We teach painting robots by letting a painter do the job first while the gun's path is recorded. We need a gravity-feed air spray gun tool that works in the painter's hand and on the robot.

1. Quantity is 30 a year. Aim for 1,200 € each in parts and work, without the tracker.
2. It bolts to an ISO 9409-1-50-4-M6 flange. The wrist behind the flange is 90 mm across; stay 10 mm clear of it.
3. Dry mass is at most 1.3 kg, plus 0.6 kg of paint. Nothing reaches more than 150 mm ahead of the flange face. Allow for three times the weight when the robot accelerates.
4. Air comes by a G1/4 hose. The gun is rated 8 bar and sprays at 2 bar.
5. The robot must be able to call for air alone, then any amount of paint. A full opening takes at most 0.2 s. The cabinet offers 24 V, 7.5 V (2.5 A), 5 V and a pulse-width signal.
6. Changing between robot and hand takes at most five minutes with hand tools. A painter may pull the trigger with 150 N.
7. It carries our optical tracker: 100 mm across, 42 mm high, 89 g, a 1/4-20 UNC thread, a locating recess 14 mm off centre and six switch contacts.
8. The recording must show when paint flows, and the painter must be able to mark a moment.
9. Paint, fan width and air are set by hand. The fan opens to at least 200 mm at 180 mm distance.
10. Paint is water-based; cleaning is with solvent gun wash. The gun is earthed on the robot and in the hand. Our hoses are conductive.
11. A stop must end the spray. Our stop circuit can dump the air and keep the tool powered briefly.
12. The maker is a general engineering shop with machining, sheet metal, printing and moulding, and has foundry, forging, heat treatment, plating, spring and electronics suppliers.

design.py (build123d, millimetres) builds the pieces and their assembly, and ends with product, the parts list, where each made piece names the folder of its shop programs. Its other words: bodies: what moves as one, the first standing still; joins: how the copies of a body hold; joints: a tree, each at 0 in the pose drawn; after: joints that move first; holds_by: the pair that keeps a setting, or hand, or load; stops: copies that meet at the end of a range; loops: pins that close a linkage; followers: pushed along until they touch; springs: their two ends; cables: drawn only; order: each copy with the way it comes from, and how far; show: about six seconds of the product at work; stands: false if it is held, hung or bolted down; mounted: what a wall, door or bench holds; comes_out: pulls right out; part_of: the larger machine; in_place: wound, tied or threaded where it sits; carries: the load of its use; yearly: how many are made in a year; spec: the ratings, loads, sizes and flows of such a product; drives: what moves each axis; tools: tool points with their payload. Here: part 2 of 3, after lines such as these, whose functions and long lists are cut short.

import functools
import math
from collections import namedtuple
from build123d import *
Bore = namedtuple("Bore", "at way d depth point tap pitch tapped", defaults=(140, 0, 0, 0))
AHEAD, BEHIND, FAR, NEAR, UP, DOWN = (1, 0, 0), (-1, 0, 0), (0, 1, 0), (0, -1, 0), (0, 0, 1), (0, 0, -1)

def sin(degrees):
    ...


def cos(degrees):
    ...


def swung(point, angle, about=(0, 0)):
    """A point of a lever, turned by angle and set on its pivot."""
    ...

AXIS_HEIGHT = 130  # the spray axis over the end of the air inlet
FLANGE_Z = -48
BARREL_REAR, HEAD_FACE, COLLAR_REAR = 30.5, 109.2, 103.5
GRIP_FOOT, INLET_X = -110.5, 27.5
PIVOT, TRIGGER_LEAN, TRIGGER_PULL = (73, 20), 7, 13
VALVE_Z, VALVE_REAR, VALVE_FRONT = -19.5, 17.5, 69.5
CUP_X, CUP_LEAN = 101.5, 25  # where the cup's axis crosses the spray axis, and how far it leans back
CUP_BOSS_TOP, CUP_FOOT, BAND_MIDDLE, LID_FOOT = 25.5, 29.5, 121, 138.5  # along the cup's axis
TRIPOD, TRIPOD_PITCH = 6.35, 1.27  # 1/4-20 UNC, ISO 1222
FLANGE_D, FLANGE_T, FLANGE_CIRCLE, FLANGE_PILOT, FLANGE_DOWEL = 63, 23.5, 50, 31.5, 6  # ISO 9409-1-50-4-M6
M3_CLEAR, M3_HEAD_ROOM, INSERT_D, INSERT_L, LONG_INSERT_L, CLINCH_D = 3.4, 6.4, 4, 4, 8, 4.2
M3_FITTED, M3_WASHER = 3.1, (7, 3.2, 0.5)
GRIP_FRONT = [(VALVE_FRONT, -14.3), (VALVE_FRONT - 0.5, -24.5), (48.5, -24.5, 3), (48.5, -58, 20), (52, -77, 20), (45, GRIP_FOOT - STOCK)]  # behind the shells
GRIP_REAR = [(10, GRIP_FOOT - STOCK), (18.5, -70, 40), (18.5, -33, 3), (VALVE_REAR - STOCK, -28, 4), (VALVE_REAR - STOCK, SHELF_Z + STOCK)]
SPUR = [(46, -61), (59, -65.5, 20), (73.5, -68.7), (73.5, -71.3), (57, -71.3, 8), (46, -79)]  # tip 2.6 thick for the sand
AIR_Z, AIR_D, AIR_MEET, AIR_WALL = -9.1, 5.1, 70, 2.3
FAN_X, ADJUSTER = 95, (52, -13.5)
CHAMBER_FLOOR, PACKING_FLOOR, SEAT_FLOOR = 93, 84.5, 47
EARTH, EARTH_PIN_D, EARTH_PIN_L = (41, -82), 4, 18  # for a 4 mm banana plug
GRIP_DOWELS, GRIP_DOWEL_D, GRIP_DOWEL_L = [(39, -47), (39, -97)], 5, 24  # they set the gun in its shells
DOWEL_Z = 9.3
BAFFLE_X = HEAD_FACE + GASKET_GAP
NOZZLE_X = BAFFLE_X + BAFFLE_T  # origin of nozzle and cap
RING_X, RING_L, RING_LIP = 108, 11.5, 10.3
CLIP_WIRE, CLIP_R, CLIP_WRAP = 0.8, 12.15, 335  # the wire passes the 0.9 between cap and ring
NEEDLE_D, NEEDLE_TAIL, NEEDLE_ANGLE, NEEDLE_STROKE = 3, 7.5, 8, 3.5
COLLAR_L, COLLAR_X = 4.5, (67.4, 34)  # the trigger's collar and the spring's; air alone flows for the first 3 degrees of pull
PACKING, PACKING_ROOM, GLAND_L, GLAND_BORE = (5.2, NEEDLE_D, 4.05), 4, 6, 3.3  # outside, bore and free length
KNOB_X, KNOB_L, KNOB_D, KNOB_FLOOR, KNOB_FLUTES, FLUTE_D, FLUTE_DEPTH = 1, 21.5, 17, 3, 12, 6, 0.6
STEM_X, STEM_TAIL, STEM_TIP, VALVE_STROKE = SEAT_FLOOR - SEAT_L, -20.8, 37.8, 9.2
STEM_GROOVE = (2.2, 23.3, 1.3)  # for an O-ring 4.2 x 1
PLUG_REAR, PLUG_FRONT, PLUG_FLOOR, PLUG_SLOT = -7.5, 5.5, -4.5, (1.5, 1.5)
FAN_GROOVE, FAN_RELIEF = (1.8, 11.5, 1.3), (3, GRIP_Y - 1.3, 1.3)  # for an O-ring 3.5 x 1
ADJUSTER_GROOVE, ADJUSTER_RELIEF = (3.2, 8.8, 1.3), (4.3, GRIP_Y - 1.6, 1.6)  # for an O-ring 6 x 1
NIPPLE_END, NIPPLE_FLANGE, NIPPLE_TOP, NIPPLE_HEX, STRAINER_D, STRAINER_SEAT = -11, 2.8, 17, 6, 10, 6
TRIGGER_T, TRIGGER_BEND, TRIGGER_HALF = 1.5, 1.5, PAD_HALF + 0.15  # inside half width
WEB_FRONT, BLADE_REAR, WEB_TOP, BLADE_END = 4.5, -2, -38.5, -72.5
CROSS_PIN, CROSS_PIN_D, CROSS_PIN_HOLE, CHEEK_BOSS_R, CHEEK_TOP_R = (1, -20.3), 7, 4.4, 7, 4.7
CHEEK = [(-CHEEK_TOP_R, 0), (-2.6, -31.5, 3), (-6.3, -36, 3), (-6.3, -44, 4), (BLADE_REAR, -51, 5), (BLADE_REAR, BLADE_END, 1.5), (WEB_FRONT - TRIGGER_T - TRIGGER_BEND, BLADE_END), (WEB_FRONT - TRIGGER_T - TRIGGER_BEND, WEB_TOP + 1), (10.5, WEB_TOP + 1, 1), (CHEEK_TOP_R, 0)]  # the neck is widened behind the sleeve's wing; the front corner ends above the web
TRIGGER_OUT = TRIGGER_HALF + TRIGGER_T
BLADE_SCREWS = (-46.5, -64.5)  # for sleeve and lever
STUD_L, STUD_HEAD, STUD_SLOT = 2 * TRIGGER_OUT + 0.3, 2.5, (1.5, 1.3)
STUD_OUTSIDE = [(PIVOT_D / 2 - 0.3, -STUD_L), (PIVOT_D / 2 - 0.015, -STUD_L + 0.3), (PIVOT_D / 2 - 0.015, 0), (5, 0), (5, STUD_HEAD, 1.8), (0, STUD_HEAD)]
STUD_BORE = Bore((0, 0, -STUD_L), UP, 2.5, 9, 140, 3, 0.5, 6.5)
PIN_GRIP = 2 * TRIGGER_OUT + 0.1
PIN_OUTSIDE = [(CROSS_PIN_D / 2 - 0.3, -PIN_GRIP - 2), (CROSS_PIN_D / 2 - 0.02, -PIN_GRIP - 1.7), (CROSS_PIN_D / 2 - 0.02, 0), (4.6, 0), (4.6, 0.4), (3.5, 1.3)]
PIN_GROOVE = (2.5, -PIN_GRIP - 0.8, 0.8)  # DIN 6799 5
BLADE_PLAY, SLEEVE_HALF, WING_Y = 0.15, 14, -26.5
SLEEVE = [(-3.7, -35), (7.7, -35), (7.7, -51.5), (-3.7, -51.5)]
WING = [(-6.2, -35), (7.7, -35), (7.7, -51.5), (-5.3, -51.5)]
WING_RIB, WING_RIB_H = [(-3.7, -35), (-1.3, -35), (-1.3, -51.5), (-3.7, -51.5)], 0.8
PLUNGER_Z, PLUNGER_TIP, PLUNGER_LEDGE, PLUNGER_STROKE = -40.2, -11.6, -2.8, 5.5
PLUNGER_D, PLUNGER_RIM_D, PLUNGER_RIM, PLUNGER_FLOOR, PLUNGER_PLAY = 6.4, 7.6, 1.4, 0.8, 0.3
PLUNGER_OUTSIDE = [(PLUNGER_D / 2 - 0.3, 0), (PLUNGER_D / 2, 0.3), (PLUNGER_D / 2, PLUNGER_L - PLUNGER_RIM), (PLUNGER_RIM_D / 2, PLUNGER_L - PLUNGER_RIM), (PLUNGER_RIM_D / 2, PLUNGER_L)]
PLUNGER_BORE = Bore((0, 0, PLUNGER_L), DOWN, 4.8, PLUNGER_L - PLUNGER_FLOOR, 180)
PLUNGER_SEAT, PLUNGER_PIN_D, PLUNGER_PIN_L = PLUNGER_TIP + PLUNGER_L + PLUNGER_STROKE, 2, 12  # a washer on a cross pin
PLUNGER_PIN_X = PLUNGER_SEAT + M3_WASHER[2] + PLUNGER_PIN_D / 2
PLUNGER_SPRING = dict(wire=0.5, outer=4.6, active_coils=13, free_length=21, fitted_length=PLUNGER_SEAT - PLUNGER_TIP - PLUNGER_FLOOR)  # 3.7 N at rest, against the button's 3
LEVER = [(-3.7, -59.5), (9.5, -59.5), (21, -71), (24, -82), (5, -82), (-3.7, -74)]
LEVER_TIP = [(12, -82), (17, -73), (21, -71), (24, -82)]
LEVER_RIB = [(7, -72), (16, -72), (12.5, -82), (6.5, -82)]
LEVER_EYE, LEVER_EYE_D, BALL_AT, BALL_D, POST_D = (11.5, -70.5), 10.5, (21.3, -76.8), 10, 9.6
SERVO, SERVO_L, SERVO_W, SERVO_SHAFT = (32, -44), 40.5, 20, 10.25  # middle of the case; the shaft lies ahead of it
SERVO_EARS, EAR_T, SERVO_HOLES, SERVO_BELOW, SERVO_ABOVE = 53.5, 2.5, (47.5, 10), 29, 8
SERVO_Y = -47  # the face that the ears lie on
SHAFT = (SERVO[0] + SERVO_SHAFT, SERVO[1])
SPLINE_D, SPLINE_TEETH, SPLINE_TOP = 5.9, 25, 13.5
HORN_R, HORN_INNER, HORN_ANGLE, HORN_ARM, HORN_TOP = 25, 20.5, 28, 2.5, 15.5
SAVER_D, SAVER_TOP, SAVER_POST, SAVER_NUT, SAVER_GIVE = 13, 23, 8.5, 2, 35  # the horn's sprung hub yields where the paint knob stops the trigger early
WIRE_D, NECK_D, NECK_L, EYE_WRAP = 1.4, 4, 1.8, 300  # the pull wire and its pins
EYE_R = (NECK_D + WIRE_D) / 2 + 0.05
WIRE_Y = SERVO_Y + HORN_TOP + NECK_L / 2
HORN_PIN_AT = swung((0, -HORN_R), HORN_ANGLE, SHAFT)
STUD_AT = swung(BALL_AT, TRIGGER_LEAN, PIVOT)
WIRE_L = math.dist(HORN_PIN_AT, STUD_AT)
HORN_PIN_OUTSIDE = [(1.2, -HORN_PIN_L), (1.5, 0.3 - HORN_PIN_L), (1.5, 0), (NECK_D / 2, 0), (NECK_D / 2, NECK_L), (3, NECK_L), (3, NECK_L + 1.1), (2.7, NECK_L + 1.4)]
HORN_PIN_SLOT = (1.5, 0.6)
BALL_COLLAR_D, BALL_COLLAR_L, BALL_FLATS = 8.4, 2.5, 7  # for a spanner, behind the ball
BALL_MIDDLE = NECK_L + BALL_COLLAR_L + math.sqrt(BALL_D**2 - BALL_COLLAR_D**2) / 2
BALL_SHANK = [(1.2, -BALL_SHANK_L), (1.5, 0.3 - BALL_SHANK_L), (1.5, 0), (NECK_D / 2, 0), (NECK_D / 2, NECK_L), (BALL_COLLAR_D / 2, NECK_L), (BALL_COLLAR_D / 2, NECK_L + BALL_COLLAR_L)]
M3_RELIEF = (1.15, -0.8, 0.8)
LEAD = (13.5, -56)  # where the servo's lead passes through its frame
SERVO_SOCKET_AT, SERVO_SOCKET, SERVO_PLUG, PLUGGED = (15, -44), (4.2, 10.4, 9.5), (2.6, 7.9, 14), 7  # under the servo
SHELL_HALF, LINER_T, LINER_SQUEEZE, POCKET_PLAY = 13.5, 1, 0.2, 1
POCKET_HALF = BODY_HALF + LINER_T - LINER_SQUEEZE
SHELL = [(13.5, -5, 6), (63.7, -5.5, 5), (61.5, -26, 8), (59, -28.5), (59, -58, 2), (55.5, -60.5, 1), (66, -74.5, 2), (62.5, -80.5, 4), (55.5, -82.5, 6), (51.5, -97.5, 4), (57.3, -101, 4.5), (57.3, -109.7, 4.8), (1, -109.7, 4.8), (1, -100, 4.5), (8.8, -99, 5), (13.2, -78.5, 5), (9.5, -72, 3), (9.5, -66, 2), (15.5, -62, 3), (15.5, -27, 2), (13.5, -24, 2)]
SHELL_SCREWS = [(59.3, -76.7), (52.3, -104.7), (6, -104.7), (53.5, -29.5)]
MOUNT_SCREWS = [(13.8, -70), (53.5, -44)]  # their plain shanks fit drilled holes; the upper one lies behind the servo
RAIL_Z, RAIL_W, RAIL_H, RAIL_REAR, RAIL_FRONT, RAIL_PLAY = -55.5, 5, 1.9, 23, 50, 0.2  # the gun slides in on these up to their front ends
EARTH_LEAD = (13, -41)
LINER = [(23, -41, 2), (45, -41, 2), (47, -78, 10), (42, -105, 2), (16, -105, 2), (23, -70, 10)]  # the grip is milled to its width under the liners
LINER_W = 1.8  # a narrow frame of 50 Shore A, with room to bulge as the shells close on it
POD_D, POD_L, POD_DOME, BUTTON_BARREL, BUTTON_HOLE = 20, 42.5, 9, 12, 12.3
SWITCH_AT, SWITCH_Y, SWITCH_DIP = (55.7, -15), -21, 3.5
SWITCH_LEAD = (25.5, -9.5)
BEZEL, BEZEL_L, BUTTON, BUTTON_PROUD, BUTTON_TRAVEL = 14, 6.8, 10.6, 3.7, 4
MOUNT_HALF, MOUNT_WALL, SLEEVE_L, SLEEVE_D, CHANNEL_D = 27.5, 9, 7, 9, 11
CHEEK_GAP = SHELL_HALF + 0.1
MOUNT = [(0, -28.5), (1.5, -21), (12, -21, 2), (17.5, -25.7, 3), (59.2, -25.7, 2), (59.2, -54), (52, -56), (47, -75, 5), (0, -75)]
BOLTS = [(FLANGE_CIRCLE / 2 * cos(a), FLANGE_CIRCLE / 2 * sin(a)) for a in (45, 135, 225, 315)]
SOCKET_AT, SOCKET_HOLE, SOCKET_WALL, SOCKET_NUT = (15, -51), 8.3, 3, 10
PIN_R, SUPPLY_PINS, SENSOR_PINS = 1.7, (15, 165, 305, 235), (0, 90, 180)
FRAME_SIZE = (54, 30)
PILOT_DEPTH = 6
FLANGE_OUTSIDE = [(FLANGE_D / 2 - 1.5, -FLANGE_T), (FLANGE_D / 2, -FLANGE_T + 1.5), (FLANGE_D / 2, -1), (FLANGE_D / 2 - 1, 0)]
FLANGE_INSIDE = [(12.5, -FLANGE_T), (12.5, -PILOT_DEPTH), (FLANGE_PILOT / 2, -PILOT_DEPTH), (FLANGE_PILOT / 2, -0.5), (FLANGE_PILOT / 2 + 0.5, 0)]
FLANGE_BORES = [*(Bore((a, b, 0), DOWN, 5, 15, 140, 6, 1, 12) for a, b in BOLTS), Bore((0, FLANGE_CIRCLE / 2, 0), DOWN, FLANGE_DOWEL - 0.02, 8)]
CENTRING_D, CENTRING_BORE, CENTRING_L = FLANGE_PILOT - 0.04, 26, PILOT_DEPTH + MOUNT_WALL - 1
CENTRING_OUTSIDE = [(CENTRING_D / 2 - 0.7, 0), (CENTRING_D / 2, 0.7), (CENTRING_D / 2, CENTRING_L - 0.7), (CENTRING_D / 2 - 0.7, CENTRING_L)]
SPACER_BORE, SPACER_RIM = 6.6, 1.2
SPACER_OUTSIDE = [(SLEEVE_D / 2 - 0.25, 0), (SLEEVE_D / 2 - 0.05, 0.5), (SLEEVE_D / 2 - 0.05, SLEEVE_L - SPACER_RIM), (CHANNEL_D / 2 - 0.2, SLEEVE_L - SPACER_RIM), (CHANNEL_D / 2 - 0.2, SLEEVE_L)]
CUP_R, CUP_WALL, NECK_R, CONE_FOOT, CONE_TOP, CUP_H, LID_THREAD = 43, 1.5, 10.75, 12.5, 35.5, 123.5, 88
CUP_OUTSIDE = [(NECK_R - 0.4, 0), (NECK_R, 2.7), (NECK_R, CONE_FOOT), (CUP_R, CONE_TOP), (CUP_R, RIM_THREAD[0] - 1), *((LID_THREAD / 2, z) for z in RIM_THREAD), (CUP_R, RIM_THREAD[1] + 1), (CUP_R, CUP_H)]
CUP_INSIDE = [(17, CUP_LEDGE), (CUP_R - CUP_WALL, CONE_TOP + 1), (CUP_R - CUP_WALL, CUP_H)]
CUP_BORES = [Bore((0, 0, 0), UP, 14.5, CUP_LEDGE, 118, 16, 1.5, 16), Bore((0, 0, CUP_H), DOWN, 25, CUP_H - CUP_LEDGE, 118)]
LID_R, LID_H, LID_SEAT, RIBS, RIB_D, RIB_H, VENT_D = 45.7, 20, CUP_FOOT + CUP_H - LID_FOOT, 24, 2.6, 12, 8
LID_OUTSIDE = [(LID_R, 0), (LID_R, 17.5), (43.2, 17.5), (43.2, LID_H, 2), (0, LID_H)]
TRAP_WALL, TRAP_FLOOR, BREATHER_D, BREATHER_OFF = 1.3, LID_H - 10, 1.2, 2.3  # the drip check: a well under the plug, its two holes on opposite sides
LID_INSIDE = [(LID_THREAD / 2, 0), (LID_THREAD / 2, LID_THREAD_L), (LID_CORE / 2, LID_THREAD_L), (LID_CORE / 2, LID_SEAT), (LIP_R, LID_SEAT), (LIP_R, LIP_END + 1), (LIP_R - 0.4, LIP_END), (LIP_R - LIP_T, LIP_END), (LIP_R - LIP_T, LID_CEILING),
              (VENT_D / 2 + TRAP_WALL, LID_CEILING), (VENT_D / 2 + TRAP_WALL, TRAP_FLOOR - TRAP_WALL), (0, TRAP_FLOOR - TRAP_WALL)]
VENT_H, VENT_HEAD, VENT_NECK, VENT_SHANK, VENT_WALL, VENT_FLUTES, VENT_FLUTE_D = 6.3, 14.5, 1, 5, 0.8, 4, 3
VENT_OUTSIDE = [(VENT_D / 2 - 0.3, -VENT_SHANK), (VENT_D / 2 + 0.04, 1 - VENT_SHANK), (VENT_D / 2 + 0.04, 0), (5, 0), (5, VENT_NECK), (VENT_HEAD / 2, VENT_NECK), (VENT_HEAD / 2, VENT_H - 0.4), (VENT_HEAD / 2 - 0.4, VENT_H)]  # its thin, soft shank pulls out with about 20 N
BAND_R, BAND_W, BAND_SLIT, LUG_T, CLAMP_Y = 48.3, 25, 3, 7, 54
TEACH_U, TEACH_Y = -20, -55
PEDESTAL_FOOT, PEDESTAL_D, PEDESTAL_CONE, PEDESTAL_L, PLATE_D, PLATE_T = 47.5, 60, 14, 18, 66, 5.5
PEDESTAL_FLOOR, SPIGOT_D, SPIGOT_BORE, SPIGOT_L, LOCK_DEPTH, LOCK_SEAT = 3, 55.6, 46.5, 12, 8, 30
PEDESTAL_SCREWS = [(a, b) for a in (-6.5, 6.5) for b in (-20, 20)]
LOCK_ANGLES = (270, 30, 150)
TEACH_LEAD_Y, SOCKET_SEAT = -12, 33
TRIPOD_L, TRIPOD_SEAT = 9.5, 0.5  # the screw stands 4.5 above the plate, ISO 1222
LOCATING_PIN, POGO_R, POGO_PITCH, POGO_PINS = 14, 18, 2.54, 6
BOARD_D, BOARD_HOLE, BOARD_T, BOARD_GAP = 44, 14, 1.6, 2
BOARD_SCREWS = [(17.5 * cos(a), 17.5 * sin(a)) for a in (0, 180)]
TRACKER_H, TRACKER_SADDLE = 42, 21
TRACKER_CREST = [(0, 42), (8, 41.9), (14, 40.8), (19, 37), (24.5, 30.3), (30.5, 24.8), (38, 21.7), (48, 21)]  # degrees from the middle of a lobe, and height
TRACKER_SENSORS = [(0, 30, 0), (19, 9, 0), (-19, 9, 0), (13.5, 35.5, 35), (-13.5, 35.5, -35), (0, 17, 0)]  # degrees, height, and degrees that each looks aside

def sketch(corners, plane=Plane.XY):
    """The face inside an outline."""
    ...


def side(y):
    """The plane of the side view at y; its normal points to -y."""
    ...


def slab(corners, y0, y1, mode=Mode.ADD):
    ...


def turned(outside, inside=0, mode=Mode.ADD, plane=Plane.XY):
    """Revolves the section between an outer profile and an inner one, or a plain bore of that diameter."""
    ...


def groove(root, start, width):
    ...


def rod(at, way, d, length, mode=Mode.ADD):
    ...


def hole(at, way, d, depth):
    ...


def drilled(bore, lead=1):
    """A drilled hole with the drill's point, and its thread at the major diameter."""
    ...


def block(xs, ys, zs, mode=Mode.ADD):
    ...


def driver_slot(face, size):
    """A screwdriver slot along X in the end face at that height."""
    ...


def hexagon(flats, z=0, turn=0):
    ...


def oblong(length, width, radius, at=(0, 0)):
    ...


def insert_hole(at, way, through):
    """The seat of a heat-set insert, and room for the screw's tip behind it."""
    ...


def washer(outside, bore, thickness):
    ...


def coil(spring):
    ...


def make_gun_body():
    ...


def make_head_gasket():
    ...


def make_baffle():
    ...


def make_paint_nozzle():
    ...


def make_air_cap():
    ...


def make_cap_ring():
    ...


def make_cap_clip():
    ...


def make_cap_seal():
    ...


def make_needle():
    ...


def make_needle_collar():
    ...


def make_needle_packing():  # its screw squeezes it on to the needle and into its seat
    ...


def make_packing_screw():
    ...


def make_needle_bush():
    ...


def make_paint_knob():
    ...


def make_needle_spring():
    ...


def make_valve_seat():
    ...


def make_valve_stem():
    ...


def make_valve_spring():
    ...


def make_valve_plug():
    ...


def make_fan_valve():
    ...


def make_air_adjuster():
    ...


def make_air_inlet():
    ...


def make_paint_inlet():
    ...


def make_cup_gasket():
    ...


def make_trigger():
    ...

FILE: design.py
def trigger_cheek():
    with BuildSketch(mode=Mode.PRIVATE) as s:
        add(sketch(CHEEK))
        Circle(CHEEK_TOP_R)
        with Locations(CROSS_PIN):
            Circle(CHEEK_BOSS_R)
    return s.sketch.face()


def make_pivot_stud():
    with BuildPart() as p:
        turned(STUD_OUTSIDE)
        drilled(STUD_BORE)
        driver_slot(STUD_HEAD, STUD_SLOT)
    return p.part


def make_cross_pin():
    with BuildPart() as p:
        turned(PIN_OUTSIDE)
        groove(*PIN_GROOVE)
        hole((-5, 0, -TRIGGER_OUT), AHEAD, CROSS_PIN_HOLE, 10)  # for the needle
    return p.part


def blade_socket(z0, z1, screw, seat):
    """The room for the trigger's blade in a printed piece, and the hole of its screw."""
    block((BLADE_REAR - BLADE_PLAY, WEB_FRONT), (-TRIGGER_OUT - BLADE_PLAY, TRIGGER_OUT + BLADE_PLAY), (z0, z1), Mode.SUBTRACT)
    hole((0, 0, screw), AHEAD, M3_CLEAR, 30)
    hole((seat, 0, screw), AHEAD, M3_HEAD_ROOM, 30)


BLADE_SCREW_SEAT = WEB_FRONT + 2


def make_trigger_sleeve():
    with BuildPart() as p:
        slab(SLEEVE, -SLEEVE_HALF, SLEEVE_HALF)
        slab(WING, WING_Y, -SLEEVE_HALF)
        slab(WING_RIB, WING_Y - WING_RIB_H, WING_Y)
        hole((PLUNGER_TIP, SWITCH_Y, PLUNGER_Z), AHEAD, PLUNGER_D + PLUNGER_PLAY, 20)
        hole((PLUNGER_LEDGE, SWITCH_Y, PLUNGER_Z), AHEAD, PLUNGER_RIM_D + PLUNGER_PLAY, 20)
        hole((PLUNGER_PIN_X, SWITCH_Y, WING[0][1]), DOWN, PLUNGER_PIN_D + 0.2, PLUNGER_PIN_L)
        blade_socket(-60, -30, BLADE_SCREWS[0], BLADE_SCREW_SEAT)
        block((-10, 0), (-TRIGGER_OUT - BLADE_PLAY, TRIGGER_OUT + BLADE_PLAY), (-60, -30), Mode.SUBTRACT)  # open behind
        block((0, 10), (-TRIGGER_OUT - BLADE_PLAY, TRIGGER_OUT + BLADE_PLAY), (WEB_TOP + 0.5, -30), Mode.SUBTRACT)
    return p.part


def make_switch_plunger():
    with BuildPart() as p:
        turned(PLUNGER_OUTSIDE)
        drilled(PLUNGER_BORE)
    return p.part


def make_plunger_spring():
    return coil(PLUNGER_SPRING)


def make_trigger_lever():
    post_y = WIRE_Y + NECK_L / 2
    with BuildPart() as p:
        slab(LEVER, -SLEEVE_HALF, SLEEVE_HALF)
        loft([sketch(LEVER_TIP, side(-SLEEVE_HALF)), sketch([(LEVER_TIP[0][0] + 7, LEVER_TIP[0][1]), (LEVER_TIP[1][0] + 2, LEVER_TIP[1][1] - 1), *LEVER_TIP[2:]], side(post_y + 1))], ruled=True)
        rod((BALL_AT[0], SLEEVE_HALF, BALL_AT[1]), NEAR, POST_D, SLEEVE_HALF - post_y)
        rod((LEVER_EYE[0], 0, LEVER_EYE[1]), NEAR, LEVER_EYE_D, SLEEVE_HALF + 2)
        slab(LEVER_RIB, -SLEEVE_HALF - 1, -SLEEVE_HALF)
        hole((LEVER_EYE[0], SLEEVE_HALF, LEVER_EYE[1]), NEAR, 3, 40)
        hole((LEVER_EYE[0], 1 - SLEEVE_HALF, LEVER_EYE[1]), NEAR, 7, 3)
        hole((BALL_AT[0], post_y, BALL_AT[1]), FAR, INSERT_D, LONG_INSERT_L + 1)
        blade_socket(BLADE_END - BLADE_PLAY, -50, BLADE_SCREWS[1], BLADE_SCREW_SEAT)
    return p.part


def make_ball_stud():
    """Fitted dry with a spanner; unscrewed, it frees the pull wire when the gun leaves the robot."""
    with BuildPart() as p:
        turned(BALL_SHANK)
        block((-20, 20), (-BALL_FLATS / 2, BALL_FLATS / 2), (-20, 20), Mode.INTERSECT)
        groove(*M3_RELIEF)
        with BuildSketch(Plane.XZ):
            with Locations((0, BALL_MIDDLE)):
                Circle(BALL_D / 2)
            with Locations((0, NECK_L + BALL_COLLAR_L)):
                Rectangle(BALL_D, BALL_D, align=(Align.MIN, Align.MIN), mode=Mode.INTERSECT)
        revolve(axis=Axis.Z)
    return p.part


def make_horn_pin():
    with BuildPart() as p:
        turned(HORN_PIN_OUTSIDE)
        groove(*M3_RELIEF)
        driver_slot(HORN_PIN_OUTSIDE[-1][1], HORN_PIN_SLOT)
    return p.part


def make_pull_wire():  # joins the horn to the ball stud
    with BuildPart() as p:
        with BuildLine() as path:
            CenterArc((0, 0), EYE_R, 90 + EYE_WRAP, -EYE_WRAP)
            Line((0, EYE_R), (WIRE_L, EYE_R))
            CenterArc((WIRE_L, 0), EYE_R, 90, -EYE_WRAP)
        with BuildSketch(Plane(path.wire() @ 0, z_dir=path.wire() % 0)):
            Circle(WIRE_D / 2)
        sweep(path=path.wire())
    return p.part


# ---- Tool mount console
def button_pod(plane, reach, flare):
    """A round-backed pod behind a button's face; its flanks run on by reach along the plane's X, to what carries it."""
    half = POD_D / 2
    with BuildPart() as p:
        turned([(half, -POD_L, POD_DOME), (half, 0)], [(0, -POD_L), (0, 0)], plane=plane)
        flank = [(-half, 0), (-half, -POD_L, POD_DOME), (half, -POD_L, POD_DOME), (half, 0)]
        extrude(plane * sketch(flank, Plane.YZ), reach, dir=plane.x_dir)
        if flare:
            wide = [(a * (half + flare) / half, b * (POD_L + 0.5) / POD_L, *r) for a, b, *r in flank]
            loft([plane * sketch(flank, Plane.YZ.offset(2)), plane * sketch(wide, Plane.YZ.offset(7))], ruled=True)
            extrude(plane * sketch(wide, Plane.YZ.offset(7)), reach - 7, dir=plane.x_dir)
    return p.part


SWITCH_PLANE = Plane((SWITCH_AT[0], SWITCH_Y, SWITCH_AT[1]), x_dir=FAR, z_dir=(cos(SWITCH_DIP), 0, -sin(SWITCH_DIP)))


def grip_pocket():
    with BuildSketch(mode=Mode.PRIVATE) as s:
        add(sketch([(VALVE_FRONT, 0), *GRIP_FRONT[1:], *GRIP_REAR, (GRIP_REAR[-1][0], 0)]))
        add(sketch(SPUR))
        offset(amount=POCKET_PLAY)
        add([sketch(oblong(20, 31, 0, (15, -15.5))), sketch(oblong(6, 5, 0, (60, -63.5)))])  # no feather edges where the gun leaves the shells
    return s.sketch.face()


def dowel_seats(way):
    return [Bore((x, way * POCKET_HALF, z), (0, way, 0), GRIP_DOWEL_D + 0.1, GRIP_DOWEL_L / 2 + 0.3 - POCKET_HALF, 180) for x, z in GRIP_DOWELS]


def mount_screw_holes(way, y, wall):
    return [Bore((x, y, z), (0, way, 0), M3_FITTED, wall + 0.5) for x, z in MOUNT_SCREWS]


def shell_half(way):
    """Adds what both halves share: the plate with its rim, the pocket for the grip, the rail's groove and the holes."""
    slab(SHELL, *sorted((0, way * SHELL_HALF)))
    chamfer(faces().sort_by(Axis.Y)[0 if way < 0 else -1].edges(), 0.9)
    extrude(side(0) * grip_pocket(), POCKET_HALF, both=True, mode=Mode.SUBTRACT)
    for x, z in SHELL_SCREWS:
        hole((x, -20, z), FAR, M3_CLEAR, 40)
    for bore in dowel_seats(way) + mount_screw_holes(way, 0, SHELL_HALF):
        drilled(bore)
    half, mouth = RAIL_W / 2 + RAIL_PLAY, RAIL_REAR - 5
    way_in = [(mouth - 3, -half - 1), (mouth, -half), (RAIL_FRONT, -half), (RAIL_FRONT, half), (mouth, half), (mouth - 3, half + 1)]
    slab([(x, RAIL_Z + z) for x, z in way_in], *sorted((way * (CHEEK_GAP - RAIL_H - RAIL_PLAY), way * CHEEK_GAP)), Mode.SUBTRACT)
    hole((SWITCH_LEAD[0], SWITCH_Y, SWITCH_LEAD[1]), FAR, 4.5, 40)


def make_switch_shell():
    pod = button_pod(SWITCH_PLANE, -SWITCH_Y - POCKET_HALF, 0)
    with BuildPart() as p:
        shell_half(-1)
        add(pod)
        block((0, 70), (-POCKET_HALF, 0), (-25, 0), Mode.SUBTRACT)
        hole(SWITCH_PLANE.origin, -SWITCH_PLANE.z_dir, BUTTON_HOLE, POD_L - 7.5)
        hole((SWITCH_LEAD[0], SWITCH_Y, SWITCH_LEAD[1]), FAR, 4.5, 20)
        for x, z in SHELL_SCREWS:
            insert_hole((x, 0, z), NEAR, SHELL_HALF)
    return p.part


SHELL_SCREW_SEAT = SHELL_HALF - 3.5


def make_far_shell():
    with BuildPart() as p:
        shell_half(1)
        block((0, 70), (0, POCKET_HALF), (-25, 0), Mode.SUBTRACT)
        slab(oblong(20.5, 40, 9.25, (ADJUSTER[0] - 1.5, ADJUSTER[1] + 10.75)), 0, 20, Mode.SUBTRACT)
        block((ADJUSTER[0], 70), (0, 20), (ADJUSTER[1], 0), Mode.SUBTRACT)
        hole((EARTH[0], 0, EARTH[1]), FAR, EARTH_PIN_D + 1, SHELL_HALF)
        slab(oblong(3, 8, 0, (SWITCH_LEAD[0], SWITCH_LEAD[1] + 4)), 0, 20, Mode.SUBTRACT)  # the lead lifts out here
        for x, z in SHELL_SCREWS:
            hole((x, SHELL_SCREW_SEAT, z), FAR, M3_HEAD_ROOM - 0.4, 5)
    return p.part


def make_grip_liner():
    with BuildPart() as p:
        with BuildSketch():
            add(sketch(LINER))
            offset(amount=-LINER_W, mode=Mode.SUBTRACT)
        extrude(amount=LINER_T)
    return p.part


SERVO_SCREWS = [(SERVO[0] + a * SERVO_HOLES[0] / 2, SERVO[1] + b * SERVO_HOLES[1] / 2) for a in (-1, 1) for b in (-1, 1)]
CHEEK_HOLES = [bore for way in (1, -1) for bore in mount_screw_holes(way, -way * MOUNT_HALF, MOUNT_HALF - CHEEK_GAP)]


def make_tool_mount():
    with BuildPart() as p:
        slab(MOUNT, -MOUNT_HALF, MOUNT_HALF)
        chamfer([e for e in p.edges().filter_by(Axis.X) if e.center().Z < -74], 1.5)
        rod((0, FLANGE_CIRCLE / 2, FLANGE_Z), AHEAD, 12, MOUNT_WALL - 1)  # ear for the dowel
        block((MOUNT_WALL, 70), (-CHEEK_GAP, CHEEK_GAP), (-80, 0), Mode.SUBTRACT)
        for way in (1, -1):
            rail = [(RAIL_REAR, way * CHEEK_GAP), (RAIL_REAR + 2 * RAIL_H, way * (CHEEK_GAP - RAIL_H)), (RAIL_FRONT, way * (CHEEK_GAP - RAIL_H)), (RAIL_FRONT, way * CHEEK_GAP)]
            extrude(sketch(rail, Plane.XY.offset(RAIL_Z)), RAIL_W / 2, both=True)
        hole((0, 0, FLANGE_Z), AHEAD, FLANGE_PILOT + 0.1, MOUNT_WALL)
        hole((0, FLANGE_CIRCLE / 2, FLANGE_Z), AHEAD, FLANGE_DOWEL + 0.1, 6)
        for y, z in BOLTS:
            hole((0, y, FLANGE_Z + z), AHEAD, SLEEVE_D, SLEEVE_L)
            hole((SLEEVE_L - SPACER_RIM, y, FLANGE_Z + z), AHEAD, CHANNEL_D, 60)
        for y, z in BOLTS[:2]:
            block((MOUNT_WALL, 70), (0, y + math.copysign(CHANNEL_D / 2, y)), (FLANGE_Z + z, 0), Mode.SUBTRACT)
        extrude(sketch([(0, -MOUNT_HALF + 4), (1.7, -MOUNT_HALF + 2), (1.7, -MOUNT_HALF), (0, -MOUNT_HALF)], Plane.XY.offset(FLANGE_Z)), 9, both=True, mode=Mode.SUBTRACT)  # pry notch
        for x, z in SERVO_SCREWS:
            insert_hole((x, -MOUNT_HALF, z), FAR, 9.5)
        for x, z in MOUNT_SCREWS:
            insert_hole((x, -MOUNT_HALF, z), FAR, INSERT_L)
        for bore in CHEEK_HOLES:
            drilled(bore)
        hole((SHELL_SCREWS[3][0], -MOUNT_HALF, SHELL_SCREWS[3][1]), FAR, M3_CLEAR, 2 * MOUNT_HALF)  # a key reaches the upper shell screw
        hole((SHAFT[0], SERVO_Y + SAVER_TOP + 1, SHAFT[1]), NEAR, SAVER_D + 2, SAVER_TOP)
        hole((EARTH_LEAD[0], 0, EARTH_LEAD[1]), FAR, 2, MOUNT_HALF)
        slab(oblong(SERVO_SOCKET[0] + 0.3, SERVO_SOCKET[1] + 0.3, 0, SERVO_SOCKET_AT), -MOUNT_HALF, 0, Mode.SUBTRACT)
        hole((SOCKET_AT[0], MOUNT_HALF, SOCKET_AT[1]), NEAR, SOCKET_HOLE, 15)
        extrude(side(MOUNT_HALF - SOCKET_WALL) * Pos(*SOCKET_AT) * hexagon(SOCKET_NUT + 0.3, turn=30), 12, dir=NEAR, mode=Mode.SUBTRACT)
    return p.part


def make_servo_frame():
    with BuildPart() as p:
        slab(oblong(*FRAME_SIZE, 1.5, (SERVO[0] + 0.25, SERVO[1] - 0.5)), SERVO_Y, -MOUNT_HALF)
        slab(oblong(SERVO_L + 0.5, SERVO_W + 0.5, 0.3, SERVO), SERVO_Y, -MOUNT_HALF, Mode.SUBTRACT)
        slab([(32, -50), (52.5, -50), (52.5, -53), (61, -53), (61, -62), (32, -62)], SERVO_Y + 9.5, -MOUNT_HALF, Mode.SUBTRACT)  # the horn swings here
        slab(oblong(3.2, 5, 1, (LEAD[0], LEAD[1] + 1)), SERVO_Y, -MOUNT_HALF, Mode.SUBTRACT)
        for x, z in SERVO_SCREWS:
            hole((x, SERVO_Y, z), FAR, M3_CLEAR, 30)
        hole((MOUNT_SCREWS[1][0], -MOUNT_HALF, MOUNT_SCREWS[1][1]), NEAR, INSERT_D, 1.5)  # room for the mount screw's tip
    return p.part


def make_robot_flange():
    with BuildPart() as p:
        turned(FLANGE_OUTSIDE, FLANGE_INSIDE)
        for bore in FLANGE_BORES:
            drilled(bore)
    return p.part


def make_centring_ring():
    with BuildPart() as p:
        turned(CENTRING_OUTSIDE, CENTRING_BORE)
    return p.part


def make_bolt_sleeve():  # keeps the bolt's force off the plastic
    with BuildPart() as p:
        turned(SPACER_OUTSIDE, SPACER_BORE)
    return p.part

# ---- Cup
def make_paint_cup():
    with BuildPart() as p:
        turned(CUP_OUTSIDE)
        turned(CUP_INSIDE, 0, Mode.SUBTRACT)
        for bore in CUP_BORES:
            drilled(bore)
    return p.part


def make_cup_lid():
    with BuildPart() as p:
        turned(LID_OUTSIDE, LID_INSIDE)
        for k in range(RIBS):
            turned([(RIB_D / 2, 0), (RIB_D / 2, RIB_H, RIB_D / 2 - 0.1), (0, RIB_H)], plane=Plane((*swung((LID_R, 0), 360 * k / RIBS), 0), x_dir=(*swung((-1, 0), 360 * k / RIBS), 0), z_dir=UP))
        hole((0, 0, TRAP_FLOOR), UP, VENT_D, LID_H)
        hole((BREATHER_OFF, 0, TRAP_FLOOR), DOWN, BREATHER_D, TRAP_WALL)
    return p.part


def make_vent_plug():
    with BuildPart() as p:
        turned(VENT_OUTSIDE)
        with PolarLocations(VENT_HEAD / 2 + 0.4, VENT_FLUTES):
            Cylinder(VENT_FLUTE_D / 2, 3 * VENT_H, mode=Mode.SUBTRACT)
        hole((0, 0, VENT_H - 1.5), DOWN, VENT_D - 2 * VENT_WALL, VENT_H + VENT_SHANK)
        hole((-BREATHER_OFF, 0, 0), UP, BREATHER_D, VENT_H)
    return p.part


# ---- Tracking console
TEACH_PLANE = Plane((TEACH_U, TEACH_Y, 0), x_dir=FAR, z_dir=BEHIND)
CLAMP_SEAT = BAND_SLIT / 2 + LUG_T


def make_cup_band():
    pod = button_pod(TEACH_PLANE, 22, 2.2)
    with BuildPart() as p:
        Cylinder(BAND_R, BAND_W)
        rod((-PEDESTAL_FOOT, 0, 0), AHEAD, PEDESTAL_D, 15)
        block((-CLAMP_SEAT, CLAMP_SEAT), (CUP_R, CLAMP_Y + 6), (-BAND_W / 2, BAND_W / 2))  # clamp lugs
        fillet(p.edges().filter_by(Axis.Z).group_by(Axis.Y)[-1], 2)
        add(pod)
        block((-PEDESTAL_FOOT, 60), (-80, 80), (-BAND_W / 2, BAND_W / 2), Mode.INTERSECT)
        Cylinder(CUP_R, BAND_W, mode=Mode.SUBTRACT)
        block((-BAND_SLIT / 2, BAND_SLIT / 2), (0, 70), (-20, 20), Mode.SUBTRACT)
        hole((-20, CLAMP_Y, 0), AHEAD, 4.5, 40)
        extrude(Plane.YZ.offset(-CLAMP_SEAT) * Pos(CLAMP_Y, 0) * hexagon(7.2, turn=30), 3, mode=Mode.SUBTRACT)
        hole(TEACH_PLANE.origin, AHEAD, BUTTON_HOLE, POD_L - 10)
        block((-4, 11), (TEACH_Y, -CUP_R + 3), (-2, 2), Mode.SUBTRACT)
        lead_way = [(CUP_R - 1, -3), (CUP_R + 2.2, -1), (CUP_R + 2.2, 1), (CUP_R - 1, 3)]  # the button's lead lies under the band
        revolve(sketch(lead_way, Plane.XZ).rotate(Axis.Z, 192), Axis.Z, 82, mode=Mode.SUBTRACT)
        hole((-PEDESTAL_FOOT, TEACH_LEAD_Y, 0), AHEAD, 7, 10)
        for z, y in PEDESTAL_SCREWS:
            insert_hole((-PEDESTAL_FOOT, y, z), AHEAD, 6)
    return p.part


def make_tracker_pedestal():
    with BuildPart() as p:
        turned([(PEDESTAL_D / 2, 0), (PLATE_D / 2, PEDESTAL_CONE), (PLATE_D / 2, PEDESTAL_L - 0.3), (PLATE_D / 2 - 0.3, PEDESTAL_L)])
        turned([(SOCKET_SEAT - 8, 0), (SOCKET_SEAT - 8, PEDESTAL_L)], 0, Mode.SUBTRACT, Plane.XY.offset(PEDESTAL_FLOOR))
        hole((0, 0, PEDESTAL_L - SPIGOT_L - 0.5), UP, SPIGOT_D + 0.4, PEDESTAL_L)
        block((-6, 6), (SPIGOT_D / 2 + 0.5, SOCKET_SEAT), (0, PEDESTAL_L - 1))  # pad for the socket
        hole((0, SOCKET_SEAT, PEDESTAL_L - LOCK_DEPTH), NEAR, SOCKET_HOLE, 8)
        extrude(side(SOCKET_SEAT - SOCKET_WALL) * Pos(0, PEDESTAL_L - LOCK_DEPTH) * hexagon(SOCKET_NUT + 0.3), 8, dir=NEAR, mode=Mode.SUBTRACT)
        for x, y in PEDESTAL_SCREWS:
            hole((x, y, 0), UP, M3_CLEAR, PEDESTAL_FLOOR)
        hole((0, TEACH_LEAD_Y, 0), UP, 7, PEDESTAL_FLOOR)
        for angle in LOCK_ANGLES:
            way = Vector(cos(angle), sin(angle))
            hole(way * 26 + Vector(0, 0, PEDESTAL_L - LOCK_DEPTH), way, M3_CLEAR, 10)
            hole(way * LOCK_SEAT + Vector(0, 0, PEDESTAL_L - LOCK_DEPTH), way, M3_HEAD_ROOM, 10)
    return p.part


def make_tracker_plate():
    with BuildPart() as p:
        turned([(SPIGOT_D / 2 - 0.6, -SPIGOT_L), (SPIGOT_D / 2, -SPIGOT_L + 0.6), (SPIGOT_D / 2, 0), (PLATE_D / 2 - 0.3, 0), (PLATE_D / 2, 0.3), (PLATE_D / 2, PLATE_T - 0.4), (PLATE_D / 2 - 0.4, PLATE_T)])
        hole((0, 0, 0), DOWN, SPIGOT_BORE, SPIGOT_L)
        block((-4.5, 4.5), (20, 30), (-SPIGOT_L, -3), Mode.SUBTRACT)  # passes the socket
        hole((0, 0, 0), UP, 6.6, PLATE_T)
        hole((0, 0, 0), UP, 12, TRIPOD_SEAT)
        hole((0, -LOCATING_PIN, PLATE_T), DOWN, 4.1, 4.5)
        extrude(sketch(oblong(POGO_PINS * POGO_PITCH + 1, 3.5, 0.5, (0, POGO_R))), PLATE_T, mode=Mode.SUBTRACT)
        for x, y in BOARD_SCREWS:
            rod((x, y, 0), DOWN, 5.5, BOARD_GAP)
            hole((x, y, -BOARD_GAP), UP, 1.7, 6)
        for angle in LOCK_ANGLES:
            way = Vector(cos(angle), sin(angle))
            insert_hole(way * SPIGOT_D / 2 - Vector(0, 0, LOCK_DEPTH), -way, 6)
    return p.part


def make_contact_board():
    with BuildPart() as p:
        with BuildSketch():
            Circle(BOARD_D / 2)
            Circle(BOARD_HOLE / 2, mode=Mode.SUBTRACT)
            with Locations(*BOARD_SCREWS):
                Circle(1.2, mode=Mode.SUBTRACT)
        extrude(amount=BOARD_T)
    return p.part


# ---- Bought units
def tracker_wall(height):
    """The radius of the tracker's outer wall."""
    return 38.3 + (height - 4.5) * 0.33


def make_tracker():
    crest = [*TRACKER_CREST, (60, TRACKER_SADDLE), *((120 - a, h) for a, h in reversed(TRACKER_CREST[1:]))]
    stations = [(lobe + a, h) for lobe in (90, 210, 330) for a, h in crest]

    def section(top):
        rise, shoulder = (top - TRACKER_SADDLE) / (TRACKER_H - TRACKER_SADDLE), tracker_wall(top - 6.5) - 2.5 * (1 - (top - TRACKER_SADDLE) / (TRACKER_H - TRACKER_SADDLE)) ** 2
        wall = [(38.3 + (shoulder - 38.3) * f, 4.5 + (top - 11) * f) for f in (0.3, 0.65, 1)]
        return [(33, 0), (36.3, 1.7), (38.3, 4.5), *wall, (shoulder - 1.5, top - 2), (shoulder - 6.3, top), (shoulder - 11.5, top - 2 * rise), (24 + 8 * rise, TRACKER_SADDLE + 10 * rise), (20 + 5 * rise, TRACKER_SADDLE + 2 * rise), (15, TRACKER_SADDLE)]

    rings = zip(*([Vector(r * cos(a), r * sin(a), z) for r, z in section(top)] for a, top in stations))
    turns = [a for a, _ in stations] + [stations[0][0] + 360]
    skin = Solid.make_loft([Wire([Edge.make_spline(list(ring), periodic=True, parameters=turns)]) for ring in rings])
    with BuildPart() as p:
        add(skin)
        for lobe in (90, 210, 330):
            for angle, height, aside in TRACKER_SENSORS:
                near = Vector(cos(lobe + angle), sin(lobe + angle)) * (tracker_wall(height) - 6) + Vector(0, 0, height)
                way = Vector(cos(lobe + angle + aside), sin(lobe + angle + aside))
                spot, normal = max(skin.find_intersection_points(Axis(near, way)), key=lambda hit: hit[0].dot(way) * ((hit[0] - near).length < 15))
                with Locations(Plane(spot + normal * 5.1, x_dir=normal.cross(Vector(UP)), z_dir=normal.cross(normal.cross(Vector(UP))))):
                    Sphere(6, mode=Mode.SUBTRACT)
        turned([(8, TRACKER_SADDLE - 0.6), (8, TRACKER_SADDLE + 1)], 14.8, Mode.SUBTRACT)  # power button
        block((-4, 4), (-45, -34), (3.5, 6.5), Mode.SUBTRACT)  # USB socket
        hole((0, 0, 0), UP, TRIPOD, 7)
        hole((0, -LOCATING_PIN, 0), UP, 4.2, 4.5)
    return p.part


def make_tripod_screw():
    with BuildPart() as p:
        turned([(2.6, -TRIPOD_L), (TRIPOD / 2, 0.6 - TRIPOD_L), (TRIPOD / 2, 0), (5.5, 0), (5.5, 3.3, 2.6), (0, 3.3)])
        extrude(hexagon(4, 1), 3, mode=Mode.SUBTRACT)
    return p.part


def make_spring_pins():
    with BuildPart() as p:
        Box(POGO_PINS * POGO_PITCH, 2.5, 4, align=(Align.CENTER, Align.CENTER, Align.MIN))
        with GridLocations(POGO_PITCH, 0, POGO_PINS, 1):
            Cylinder(0.55, BOARD_GAP + PLATE_T, align=(Align.CENTER, Align.CENTER, Align.MIN))
    return p.part


def spline(z):
    return sketch([swung((SPLINE_D / 2 - 0.25 * (k % 2), 0), k * 180 / SPLINE_TEETH) for k in range(2 * SPLINE_TEETH)], Plane.XY.offset(z))


def make_servo_case():
    with BuildPart() as p:
        extrude(sketch(oblong(SERVO_L, SERVO_W, 0.8, (-SERVO_SHAFT, 0)), Plane.XY.offset(-SERVO_BELOW)), SERVO_BELOW + SERVO_ABOVE)
        extrude(sketch(oblong(SERVO_EARS, SERVO_W, 2, (-SERVO_SHAFT, 0))), -EAR_T)
        rod((0, 0, SERVO_ABOVE), UP, 13, 1.5)
        for x, z in SERVO_SCREWS:
            x, y = x - SHAFT[0], SHAFT[1] - z
            hole((x, y, 0), DOWN, 4.4, EAR_T)
            block((x, x + math.copysign(5, x)), (y - 1, y + 1), (-EAR_T, 0), Mode.SUBTRACT)
        block((LEAD[0] - SHAFT[0] - 1, LEAD[0] - SHAFT[0] + 2), (0, SHAFT[1] - LEAD[1] + 1.5), (4 - SERVO_BELOW, 9 - SERVO_BELOW))  # the lead's grommet
        hole((0, 0, 2), UP, SPLINE_D + 0.1, 10)
    return p.part


def make_servo_output():
    with BuildPart() as p:
        rod((0, 0, 2.05), UP, SPLINE_D, SERVO_ABOVE - 0.4)
        extrude(spline(SERVO_ABOVE), SPLINE_TOP - SERVO_ABOVE)
        hole((0, 0, SPLINE_TOP), DOWN, 3, 5.5)
    return p.part


def make_saver_hub():
    with BuildPart() as p:
        post, rim, arm = SAVER_POST / 2, SAVER_D / 2, HORN_TOP - HORN_ARM
        turned([(rim, SERVO_ABOVE + 2), (rim, arm - 0.05), (post, arm - 0.05), (post, SAVER_TOP - SAVER_NUT), (rim, SAVER_TOP - SAVER_NUT), (rim, SAVER_TOP)], 3.2)
        extrude(spline(SERVO_ABOVE), SPLINE_TOP - SERVO_ABOVE, mode=Mode.SUBTRACT)
        hole((0, 0, HORN_TOP), UP, 6, SAVER_TOP)
    return p.part


def make_servo_horn():  # the saver's cam and spring lie in its barrel
    with BuildPart() as p:
        rod((0, 0, HORN_TOP - HORN_ARM), UP, SAVER_D, SAVER_TOP - SAVER_NUT - HORN_TOP + HORN_ARM)
        extrude(sketch([(-4, 0), (4, 0), (2.9, HORN_R + 3, 2.8), (-2.9, HORN_R + 3, 2.8)], Plane.XY.offset(HORN_TOP)), -HORN_ARM)
        for y, d in ((0, SAVER_POST + 0.06), (HORN_INNER, 3), (HORN_R, 3)):
            hole((0, y, SAVER_TOP), DOWN, d, SAVER_TOP)
    return p.part


def make_button_body():
    with BuildPart() as p:
        extrude(sketch(oblong(BEZEL, BEZEL, 1)), BEZEL_L)
        rod((0, 0, 0), DOWN, BUTTON_BARREL, 13)
        for x in (-2.5, 2.5):
            block((x - 0.25, x + 0.25), (-1.2, 1.2), (-18, -13))
        extrude(sketch(oblong(BUTTON + 0.2, BUTTON + 0.2, 0.8), Plane.XY.offset(0.5)), BEZEL_L, mode=Mode.SUBTRACT)
    return p.part


def make_button_cap():
    with BuildPart() as p:
        extrude(sketch(oblong(BUTTON, BUTTON, 0.8), Plane.XY.offset(0.5 + BUTTON_TRAVEL)), BEZEL_L + BUTTON_PROUD - BUTTON_TRAVEL - 0.5)
    return p.part


def make_m8_socket(*pins):
    """IEC 61076-2-104; the uneven angles of its pins key the plug."""
    with BuildPart() as p:
        extrude(hexagon(10), 2.5)
        rod((0, 0, -6), UP, 8, 16)
        hole((0, 0, 3.5), UP, 6, 7)
        for angle in pins:
            rod((*swung((PIN_R, 0), angle), -9), UP, 1, 17)
    return p.part


def make_m8_plug():
    with BuildPart() as p:
        turned([(4.8, 3.5), (4.8, 12), (4.2, 12), (4.2, 22), (2.2, 28)])
        hole((0, 0, 3.5), UP, 8, 6.5)
    return p.part


def make_earth_plug():
    with BuildPart() as p:
        turned([(1.2, -EARTH_PIN_L), (EARTH_PIN_D / 2 + 0.02, 1.5 - EARTH_PIN_L), (EARTH_PIN_D / 2 + 0.02, 0), (4, 0), (4, 14), (2, 20)])
    return p.part


def make_strainer():
    with BuildPart() as p:
        turned([(STRAINER_D / 2 + 0.05, 0), (STRAINER_D / 2 + 0.05, 24, 2), (0, 24)])
        hole((0, 0, 0), UP, STRAINER_D - 2, 22.5)
        with Locations((0, 0, 16.5)), PolarLocations(4.5, 6):
            Box(3, 2.2, 9, mode=Mode.SUBTRACT)
    return p.part


def make_screw(d, length, head, height, key):
    """A socket screw; a low head is domed."""
    with BuildPart() as p:
        crown = [(head / 2, 0.15 * height), (head * 0.42, 0.7 * height), (head * 0.28, height)] if height < d else [(head / 2, height - d / 10), (head / 2 - d / 10, height)]
        turned([(0.39 * d, -length), (d / 2, 0.11 * d - length), (d / 2, 0), (head / 2, 0), *crown])
        extrude(hexagon(key, 0.4 * height), height, mode=Mode.SUBTRACT)
    return p.part


def make_tapping_screw():
    with BuildPart() as p:
        turned([(0.2, -6.5), (1.1, -4.7), (1.1, 0), (2.1, 0), (2.1, 1.05), (1.4, 1.8)])
    return p.part


def make_set_screw():
    with BuildPart() as p:
        turned([(2.4, -6), (3, -5.4), (3, 0)])
        extrude(hexagon(3), -3, mode=Mode.SUBTRACT)
    return p.part


def make_nut(d, flats, height, collar=0):
    """A nut; collar is the height of a lock nut's nylon ring."""
    with BuildPart() as p:
        extrude(hexagon(flats), height)
        if collar:
            turned([(0.47 * flats, height), (0.4 * flats, height + collar)])
        hole((0, 0, 0), UP, d, height + collar)
    return p.part


def make_clinch_nut():
    with BuildPart() as p:
        turned([(CLINCH_D / 2, -0.9), (CLINCH_D / 2, 0), (3.15, 0), (3.15, 1.5)], 3)
    return p.part


def make_insert(length):
    with BuildPart() as p:
        turned([(INSERT_D / 2, -length), (INSERT_D / 2, 0)], 3)
    return p.part


def make_servo_socket():
    with BuildPart() as p:
        Box(*SERVO_SOCKET, align=(Align.CENTER, Align.CENTER, Align.MAX))
        Box(*SERVO_PLUG[:2], PLUGGED, align=(Align.CENTER, Align.CENTER, Align.MAX), mode=Mode.SUBTRACT)
        with Locations((0, 0, -SERVO_SOCKET[2])), GridLocations(0, POGO_PITCH, 1, 3):
            Box(0.6, 0.6, 1.5, align=(Align.CENTER, Align.CENTER, Align.MAX))
    return p.part


def make_servo_plug():
    with BuildPart() as p:
        Box(*SERVO_PLUG, align=(Align.CENTER, Align.CENTER, Align.MIN))
    return p.part


def make_lead_grommet():
    wall = SHELL_HALF - POCKET_HALF
    with BuildPart() as p:
        turned([(3.2, -wall - 0.8), (3.2, -wall), (2.3, -wall), (2.3, 0), (3.2, 0), (3.2, 1), (2, 5)], 2.5)
    return p.part


def make_dowel(d, length):
    with BuildPart() as p:
        turned([(0.4 * d, 0), (d / 2, d / 10), (d / 2, length - d / 10), (0.4 * d, length)])
    return p.part


def make_e_clip():
    with BuildPart() as p:
        turned([(5.5, 0), (5.5, 0.7)], 5)
        extrude(sketch([(0, -2.05), (2, -2.05), (6, -3.5), (6, 3.5), (2, 2.05), (0, 2.05)]), 1, mode=Mode.SUBTRACT)
    return p.part


def make_o_ring(bore, cord):
    with BuildPart() as p:
        Torus((bore + cord) / 2, cord / 2)
    return p.part


# ---- Places
TOOL = Pos(0, 0, AXIS_HEIGHT)
CUP = TOOL * Pos(CUP_X, 0, 0) * Rot(0, -CUP_LEAN, 0)
BAND = CUP * Pos(0, 0, BAND_MIDDLE)
PEDESTAL = BAND * Pos(-PEDESTAL_FOOT, 0, 0) * Rot(0, -90, 0)
PLATE = PEDESTAL * Pos(0, 0, PEDESTAL_L)
BOARD = PLATE * Pos(0, 0, -BOARD_GAP) * Rot(0, 180, 0)
TRIGGER = TOOL * Pos(PIVOT[0], 0, PIVOT[1]) * Rot(0, -TRIGGER_LEAN, 0)
SWITCH, TEACH = TOOL * SWITCH_PLANE.location, BAND * TEACH_PLANE.location
TO_AHEAD, TO_BEHIND, TO_FAR, TO_NEAR = Rot(0, 90, 0), Rot(0, -90, 0), Rot(-90, 0, 0), Rot(90, 0, 0)
WIRE_RISE = math.degrees(math.atan2(STUD_AT[1] - HORN_PIN_AT[1], STUD_AT[0] - HORN_PIN_AT[0]))
SERVO_PLACE = TOOL * Pos(SHAFT[0], SERVO_Y, SHAFT[1]) * TO_FAR
HORN = SERVO_PLACE * Rot(0, 0, -HORN_ANGLE)
SUPPLY_SOCKET = TOOL * Pos(SOCKET_AT[0], MOUNT_HALF, SOCKET_AT[1]) * TO_FAR
PEDESTAL_SOCKET = PEDESTAL * Pos(0, SOCKET_SEAT, PEDESTAL_L - LOCK_DEPTH) * TO_FAR


def ahead(x, z=0, y=0):
    return TOOL * Pos(x, y, z) * TO_AHEAD


def far(spot, y):
    return TOOL * Pos(spot[0], y, spot[1]) * TO_FAR


def near(spot, y):
    return TOOL * Pos(spot[0], y, spot[1]) * TO_NEAR


def in_wing(x):
    return TRIGGER * Pos(x, SWITCH_Y, PLUNGER_Z) * TO_AHEAD


def locks(radius):
    return [PLATE * Rot(0, 0, angle) * Pos(radius, 0, -LOCK_DEPTH) * TO_AHEAD for angle in LOCK_ANGLES]


def middle(size):
    return Pos(0, 0, size[1] + size[2] / 2)


if __name__ == "__main__":
    collar, liner, sleeve, insert = make_needle_collar(), make_grip_liner(), make_bolt_sleeve(), make_insert(INSERT_L)
    button_body, button_cap, grip_dowel = make_button_body(), make_button_cap(), make_dowel(GRIP_DOWEL_D, GRIP_DOWEL_L)
    short_screw, shell_screw, servo_screw, mount_screw = make_screw(3, 6, 5.7, 1.65, 2), make_screw(3, 16, 5.5, 3, 2.5), make_screw(3, 30, 5.5, 3, 2.5), make_screw(3, 55, 5.5, 3, 2.5)
    pedestal_screw, flange_bolt, board_screw = make_screw(3, 8, 5.7, 1.65, 2), make_screw(6, 16, 10.5, 3.3, 4), make_tapping_screw()
    clinch_nut, socket_nut, stop_screw = make_clinch_nut(), make_nut(8, SOCKET_NUT, 2), make_screw(3, 6, 5.7, 1.65, 2)
    assembly = Compound(children=[
        TOOL * make_gun_body(),  # Gun body-1
        ahead(BARREL_REAR + 0.3, AIR_Z) * Rot(180, 0, 0) * make_set_screw(),  # Passage plug-1
        TOOL * Pos(INLET_X, 0, GRIP_FOOT) * make_air_inlet(),  # Air inlet-1
        ahead(STEM_X, VALVE_Z) * make_valve_seat(),  # Valve seat-1
        ahead(STEM_X, VALVE_Z) * make_valve_stem(),  # Valve stem-1
        ahead(STEM_X, VALVE_Z) * middle(STEM_GROOVE) * make_o_ring(4.2, 1),  # Stem O-ring-1
        ahead(VALVE_REAR + PLUG_FLOOR, VALVE_Z) * make_valve_spring(),  # Valve spring-1
        ahead(VALVE_REAR, VALVE_Z) * make_valve_plug(),  # Valve plug-1
        far((FAN_X, AIR_Z), 0) * make_fan_valve(),  # Fan valve-1
        far((FAN_X, AIR_Z), 0) * middle(FAN_GROOVE) * make_o_ring(3.5, 1),  # Fan O-ring-1
        far(ADJUSTER, 0) * make_air_adjuster(),  # Air adjuster-1
        far(ADJUSTER, 0) * middle(ADJUSTER_GROOVE) * make_o_ring(6, 1),  # O-ring-1
        *[far(spot, -GRIP_DOWEL_L / 2) * grip_dowel for spot in GRIP_DOWELS],  # Grip dowel
        ahead(PACKING_FLOOR) * make_needle_packing(),  # Needle packing-1
        ahead(PACKING_FLOOR + PACKING_ROOM) * make_packing_screw(),  # Packing screw-1
        ahead(HEAD_FACE - 3.5, DOWEL_Z) * make_dowel(2, 6),  # Baffle dowel-1
        ahead(HEAD_FACE) * make_head_gasket(),  # Head gasket-1
        ahead(BAFFLE_X) * make_baffle(),  # Baffle-1
        ahead(NOZZLE_X) * make_paint_nozzle(),  # Paint nozzle-1
        ahead(NOZZLE_X) * make_cap_seal(),  # Cap seal-1
        ahead(NOZZLE_X) * make_air_cap(),  # Air cap-1
        ahead(RING_X + RING_LIP - CLIP_WIRE / 2) * make_cap_clip(),  # Cap clip-1
        ahead(RING_X) * make_cap_ring(),  # Cap ring-1
        ahead(NEEDLE_TAIL) * make_needle(),  # Needle-1
        *[ahead(x) * collar for x in COLLAR_X],  # Needle collar
        ahead(BARREL_REAR) * make_needle_bush(),  # Needle bush-1
        ahead(KNOB_X + KNOB_FLOOR) * make_needle_spring(),  # Needle spring-1
        ahead(KNOB_X) * make_paint_knob(),  # Paint knob-1
        TRIGGER * make_trigger(),  # Trigger-1
        TRIGGER * Pos(0, -STUD_L / 2, 0) * TO_NEAR * Rot(0, 0, 90) * make_pivot_stud(),  # Pivot stud-1
        far(PIVOT, STUD_L / 2) * washer(*M3_WASHER),  # Pivot washer-1
        TRIGGER * Pos(CROSS_PIN[0], -TRIGGER_OUT, CROSS_PIN[1]) * TO_NEAR * make_cross_pin(),  # Cross pin-1
        TRIGGER * Pos(CROSS_PIN[0], PIN_GRIP - TRIGGER_OUT + 0.05, CROSS_PIN[1]) * TO_FAR * make_e_clip(),  # E-clip-1
        *[TRIGGER * Pos(WEB_FRONT - TRIGGER_T, 0, z) * TO_BEHIND * clinch_nut for z in BLADE_SCREWS],  # Clinch nut
        TRIGGER * make_trigger_sleeve(),  # Trigger sleeve-1
        in_wing(PLUNGER_TIP) * make_switch_plunger(),  # Switch plunger-1
        in_wing(PLUNGER_TIP + PLUNGER_FLOOR) * make_plunger_spring(),  # Plunger spring-1
        in_wing(PLUNGER_SEAT) * washer(*M3_WASHER),  # Plunger washer-1
        TRIGGER * Pos(PLUNGER_PIN_X, SWITCH_Y, WING[0][1] - PLUNGER_PIN_L) * make_dowel(PLUNGER_PIN_D, PLUNGER_PIN_L),  # Plunger pin-1
        TRIGGER * make_trigger_lever(),  # Trigger lever-1
        near(STUD_AT, WIRE_Y + NECK_L / 2) * make_ball_stud(),  # Ball stud-1
        near(HORN_PIN_AT, WIRE_Y) * Rot(0, 0, WIRE_RISE) * make_pull_wire(),  # Pull wire-1
        HORN * Pos(0, HORN_R, HORN_TOP) * make_horn_pin(),  # Horn pin-1
        HORN * Pos(0, HORN_R, HORN_TOP - HORN_ARM) * Rot(180, 0, 0) * make_nut(3, 5.5, 2.4, 1.6),  # Horn nut-1
        HORN * make_servo_horn(),  # Servo horn-1
        HORN * make_saver_hub(),  # Saver hub-1
        HORN * make_servo_output(),  # Servo output-1
        SERVO_PLACE * make_servo_case(),  # Servo case-1
        near(SERVO_SOCKET_AT, -MOUNT_HALF) * make_servo_socket(),  # Servo socket-1
        near(SERVO_SOCKET_AT, PLUGGED - MOUNT_HALF) * make_servo_plug(),  # Servo plug-1
        TOOL * make_servo_frame(),  # Servo frame-1
        TOOL * make_switch_shell(),  # Switch shell-1
        TOOL * make_far_shell(),  # Far shell-1
        far(SWITCH_LEAD, SHELL_HALF) * make_lead_grommet(),  # Lead grommet-1
        *[near((0, 0), y) * liner for y in (LINER_T - POCKET_HALF, POCKET_HALF)],  # Grip liner
        *[place * button_body for place in (SWITCH, TEACH)],  # Button body
        *[place * button_cap for place in (SWITCH, TEACH)],  # Button cap
        far(EARTH, SHELL_HALF) * make_earth_plug(),  # Earth plug-1
        TOOL * make_tool_mount(),  # Tool mount-1
        ahead(0, FLANGE_Z) * make_robot_flange(),  # Robot flange-1
        ahead(-PILOT_DEPTH, FLANGE_Z) * make_centring_ring(),  # Centring ring-1
        ahead(-7, FLANGE_Z, FLANGE_CIRCLE / 2) * make_dowel(FLANGE_DOWEL, 12),  # Flange dowel-1
        *[ahead(0, FLANGE_Z + z, y) * sleeve for y, z in BOLTS],  # Bolt sleeve
        *[ahead(SLEEVE_L, FLANGE_Z + z, y) * flange_bolt for y, z in BOLTS],  # Flange bolt
        SUPPLY_SOCKET * make_m8_socket(*SUPPLY_PINS),  # Supply socket-1
        PEDESTAL_SOCKET * make_m8_socket(*SENSOR_PINS),  # Sensor socket-1
        *[place * Pos(0, 0, -SOCKET_WALL) * Rot(180, 0, turn) * socket_nut for place, turn in ((SUPPLY_SOCKET, 30), (PEDESTAL_SOCKET, 0))],  # Socket nut
        PEDESTAL_SOCKET * make_m8_plug(),  # Sensor plug-1
        CUP * Pos(0, 0, CUP_BOSS_TOP) * make_paint_inlet(),  # Paint inlet-1
        CUP * Pos(0, 0, CUP_BOSS_TOP + STRAINER_SEAT) * make_strainer(),  # Strainer-1
        CUP * Pos(0, 0, CUP_BOSS_TOP + NIPPLE_FLANGE) * make_cup_gasket(),  # Cup gasket-1
        CUP * Pos(0, 0, CUP_FOOT) * make_paint_cup(),  # Paint cup-1
        CUP * Pos(0, 0, LID_FOOT) * make_cup_lid(),  # Cup lid-1
        CUP * Pos(0, 0, LID_FOOT + LID_H) * make_vent_plug(),  # Vent plug-1
        BAND * make_cup_band(),  # Cup band-1
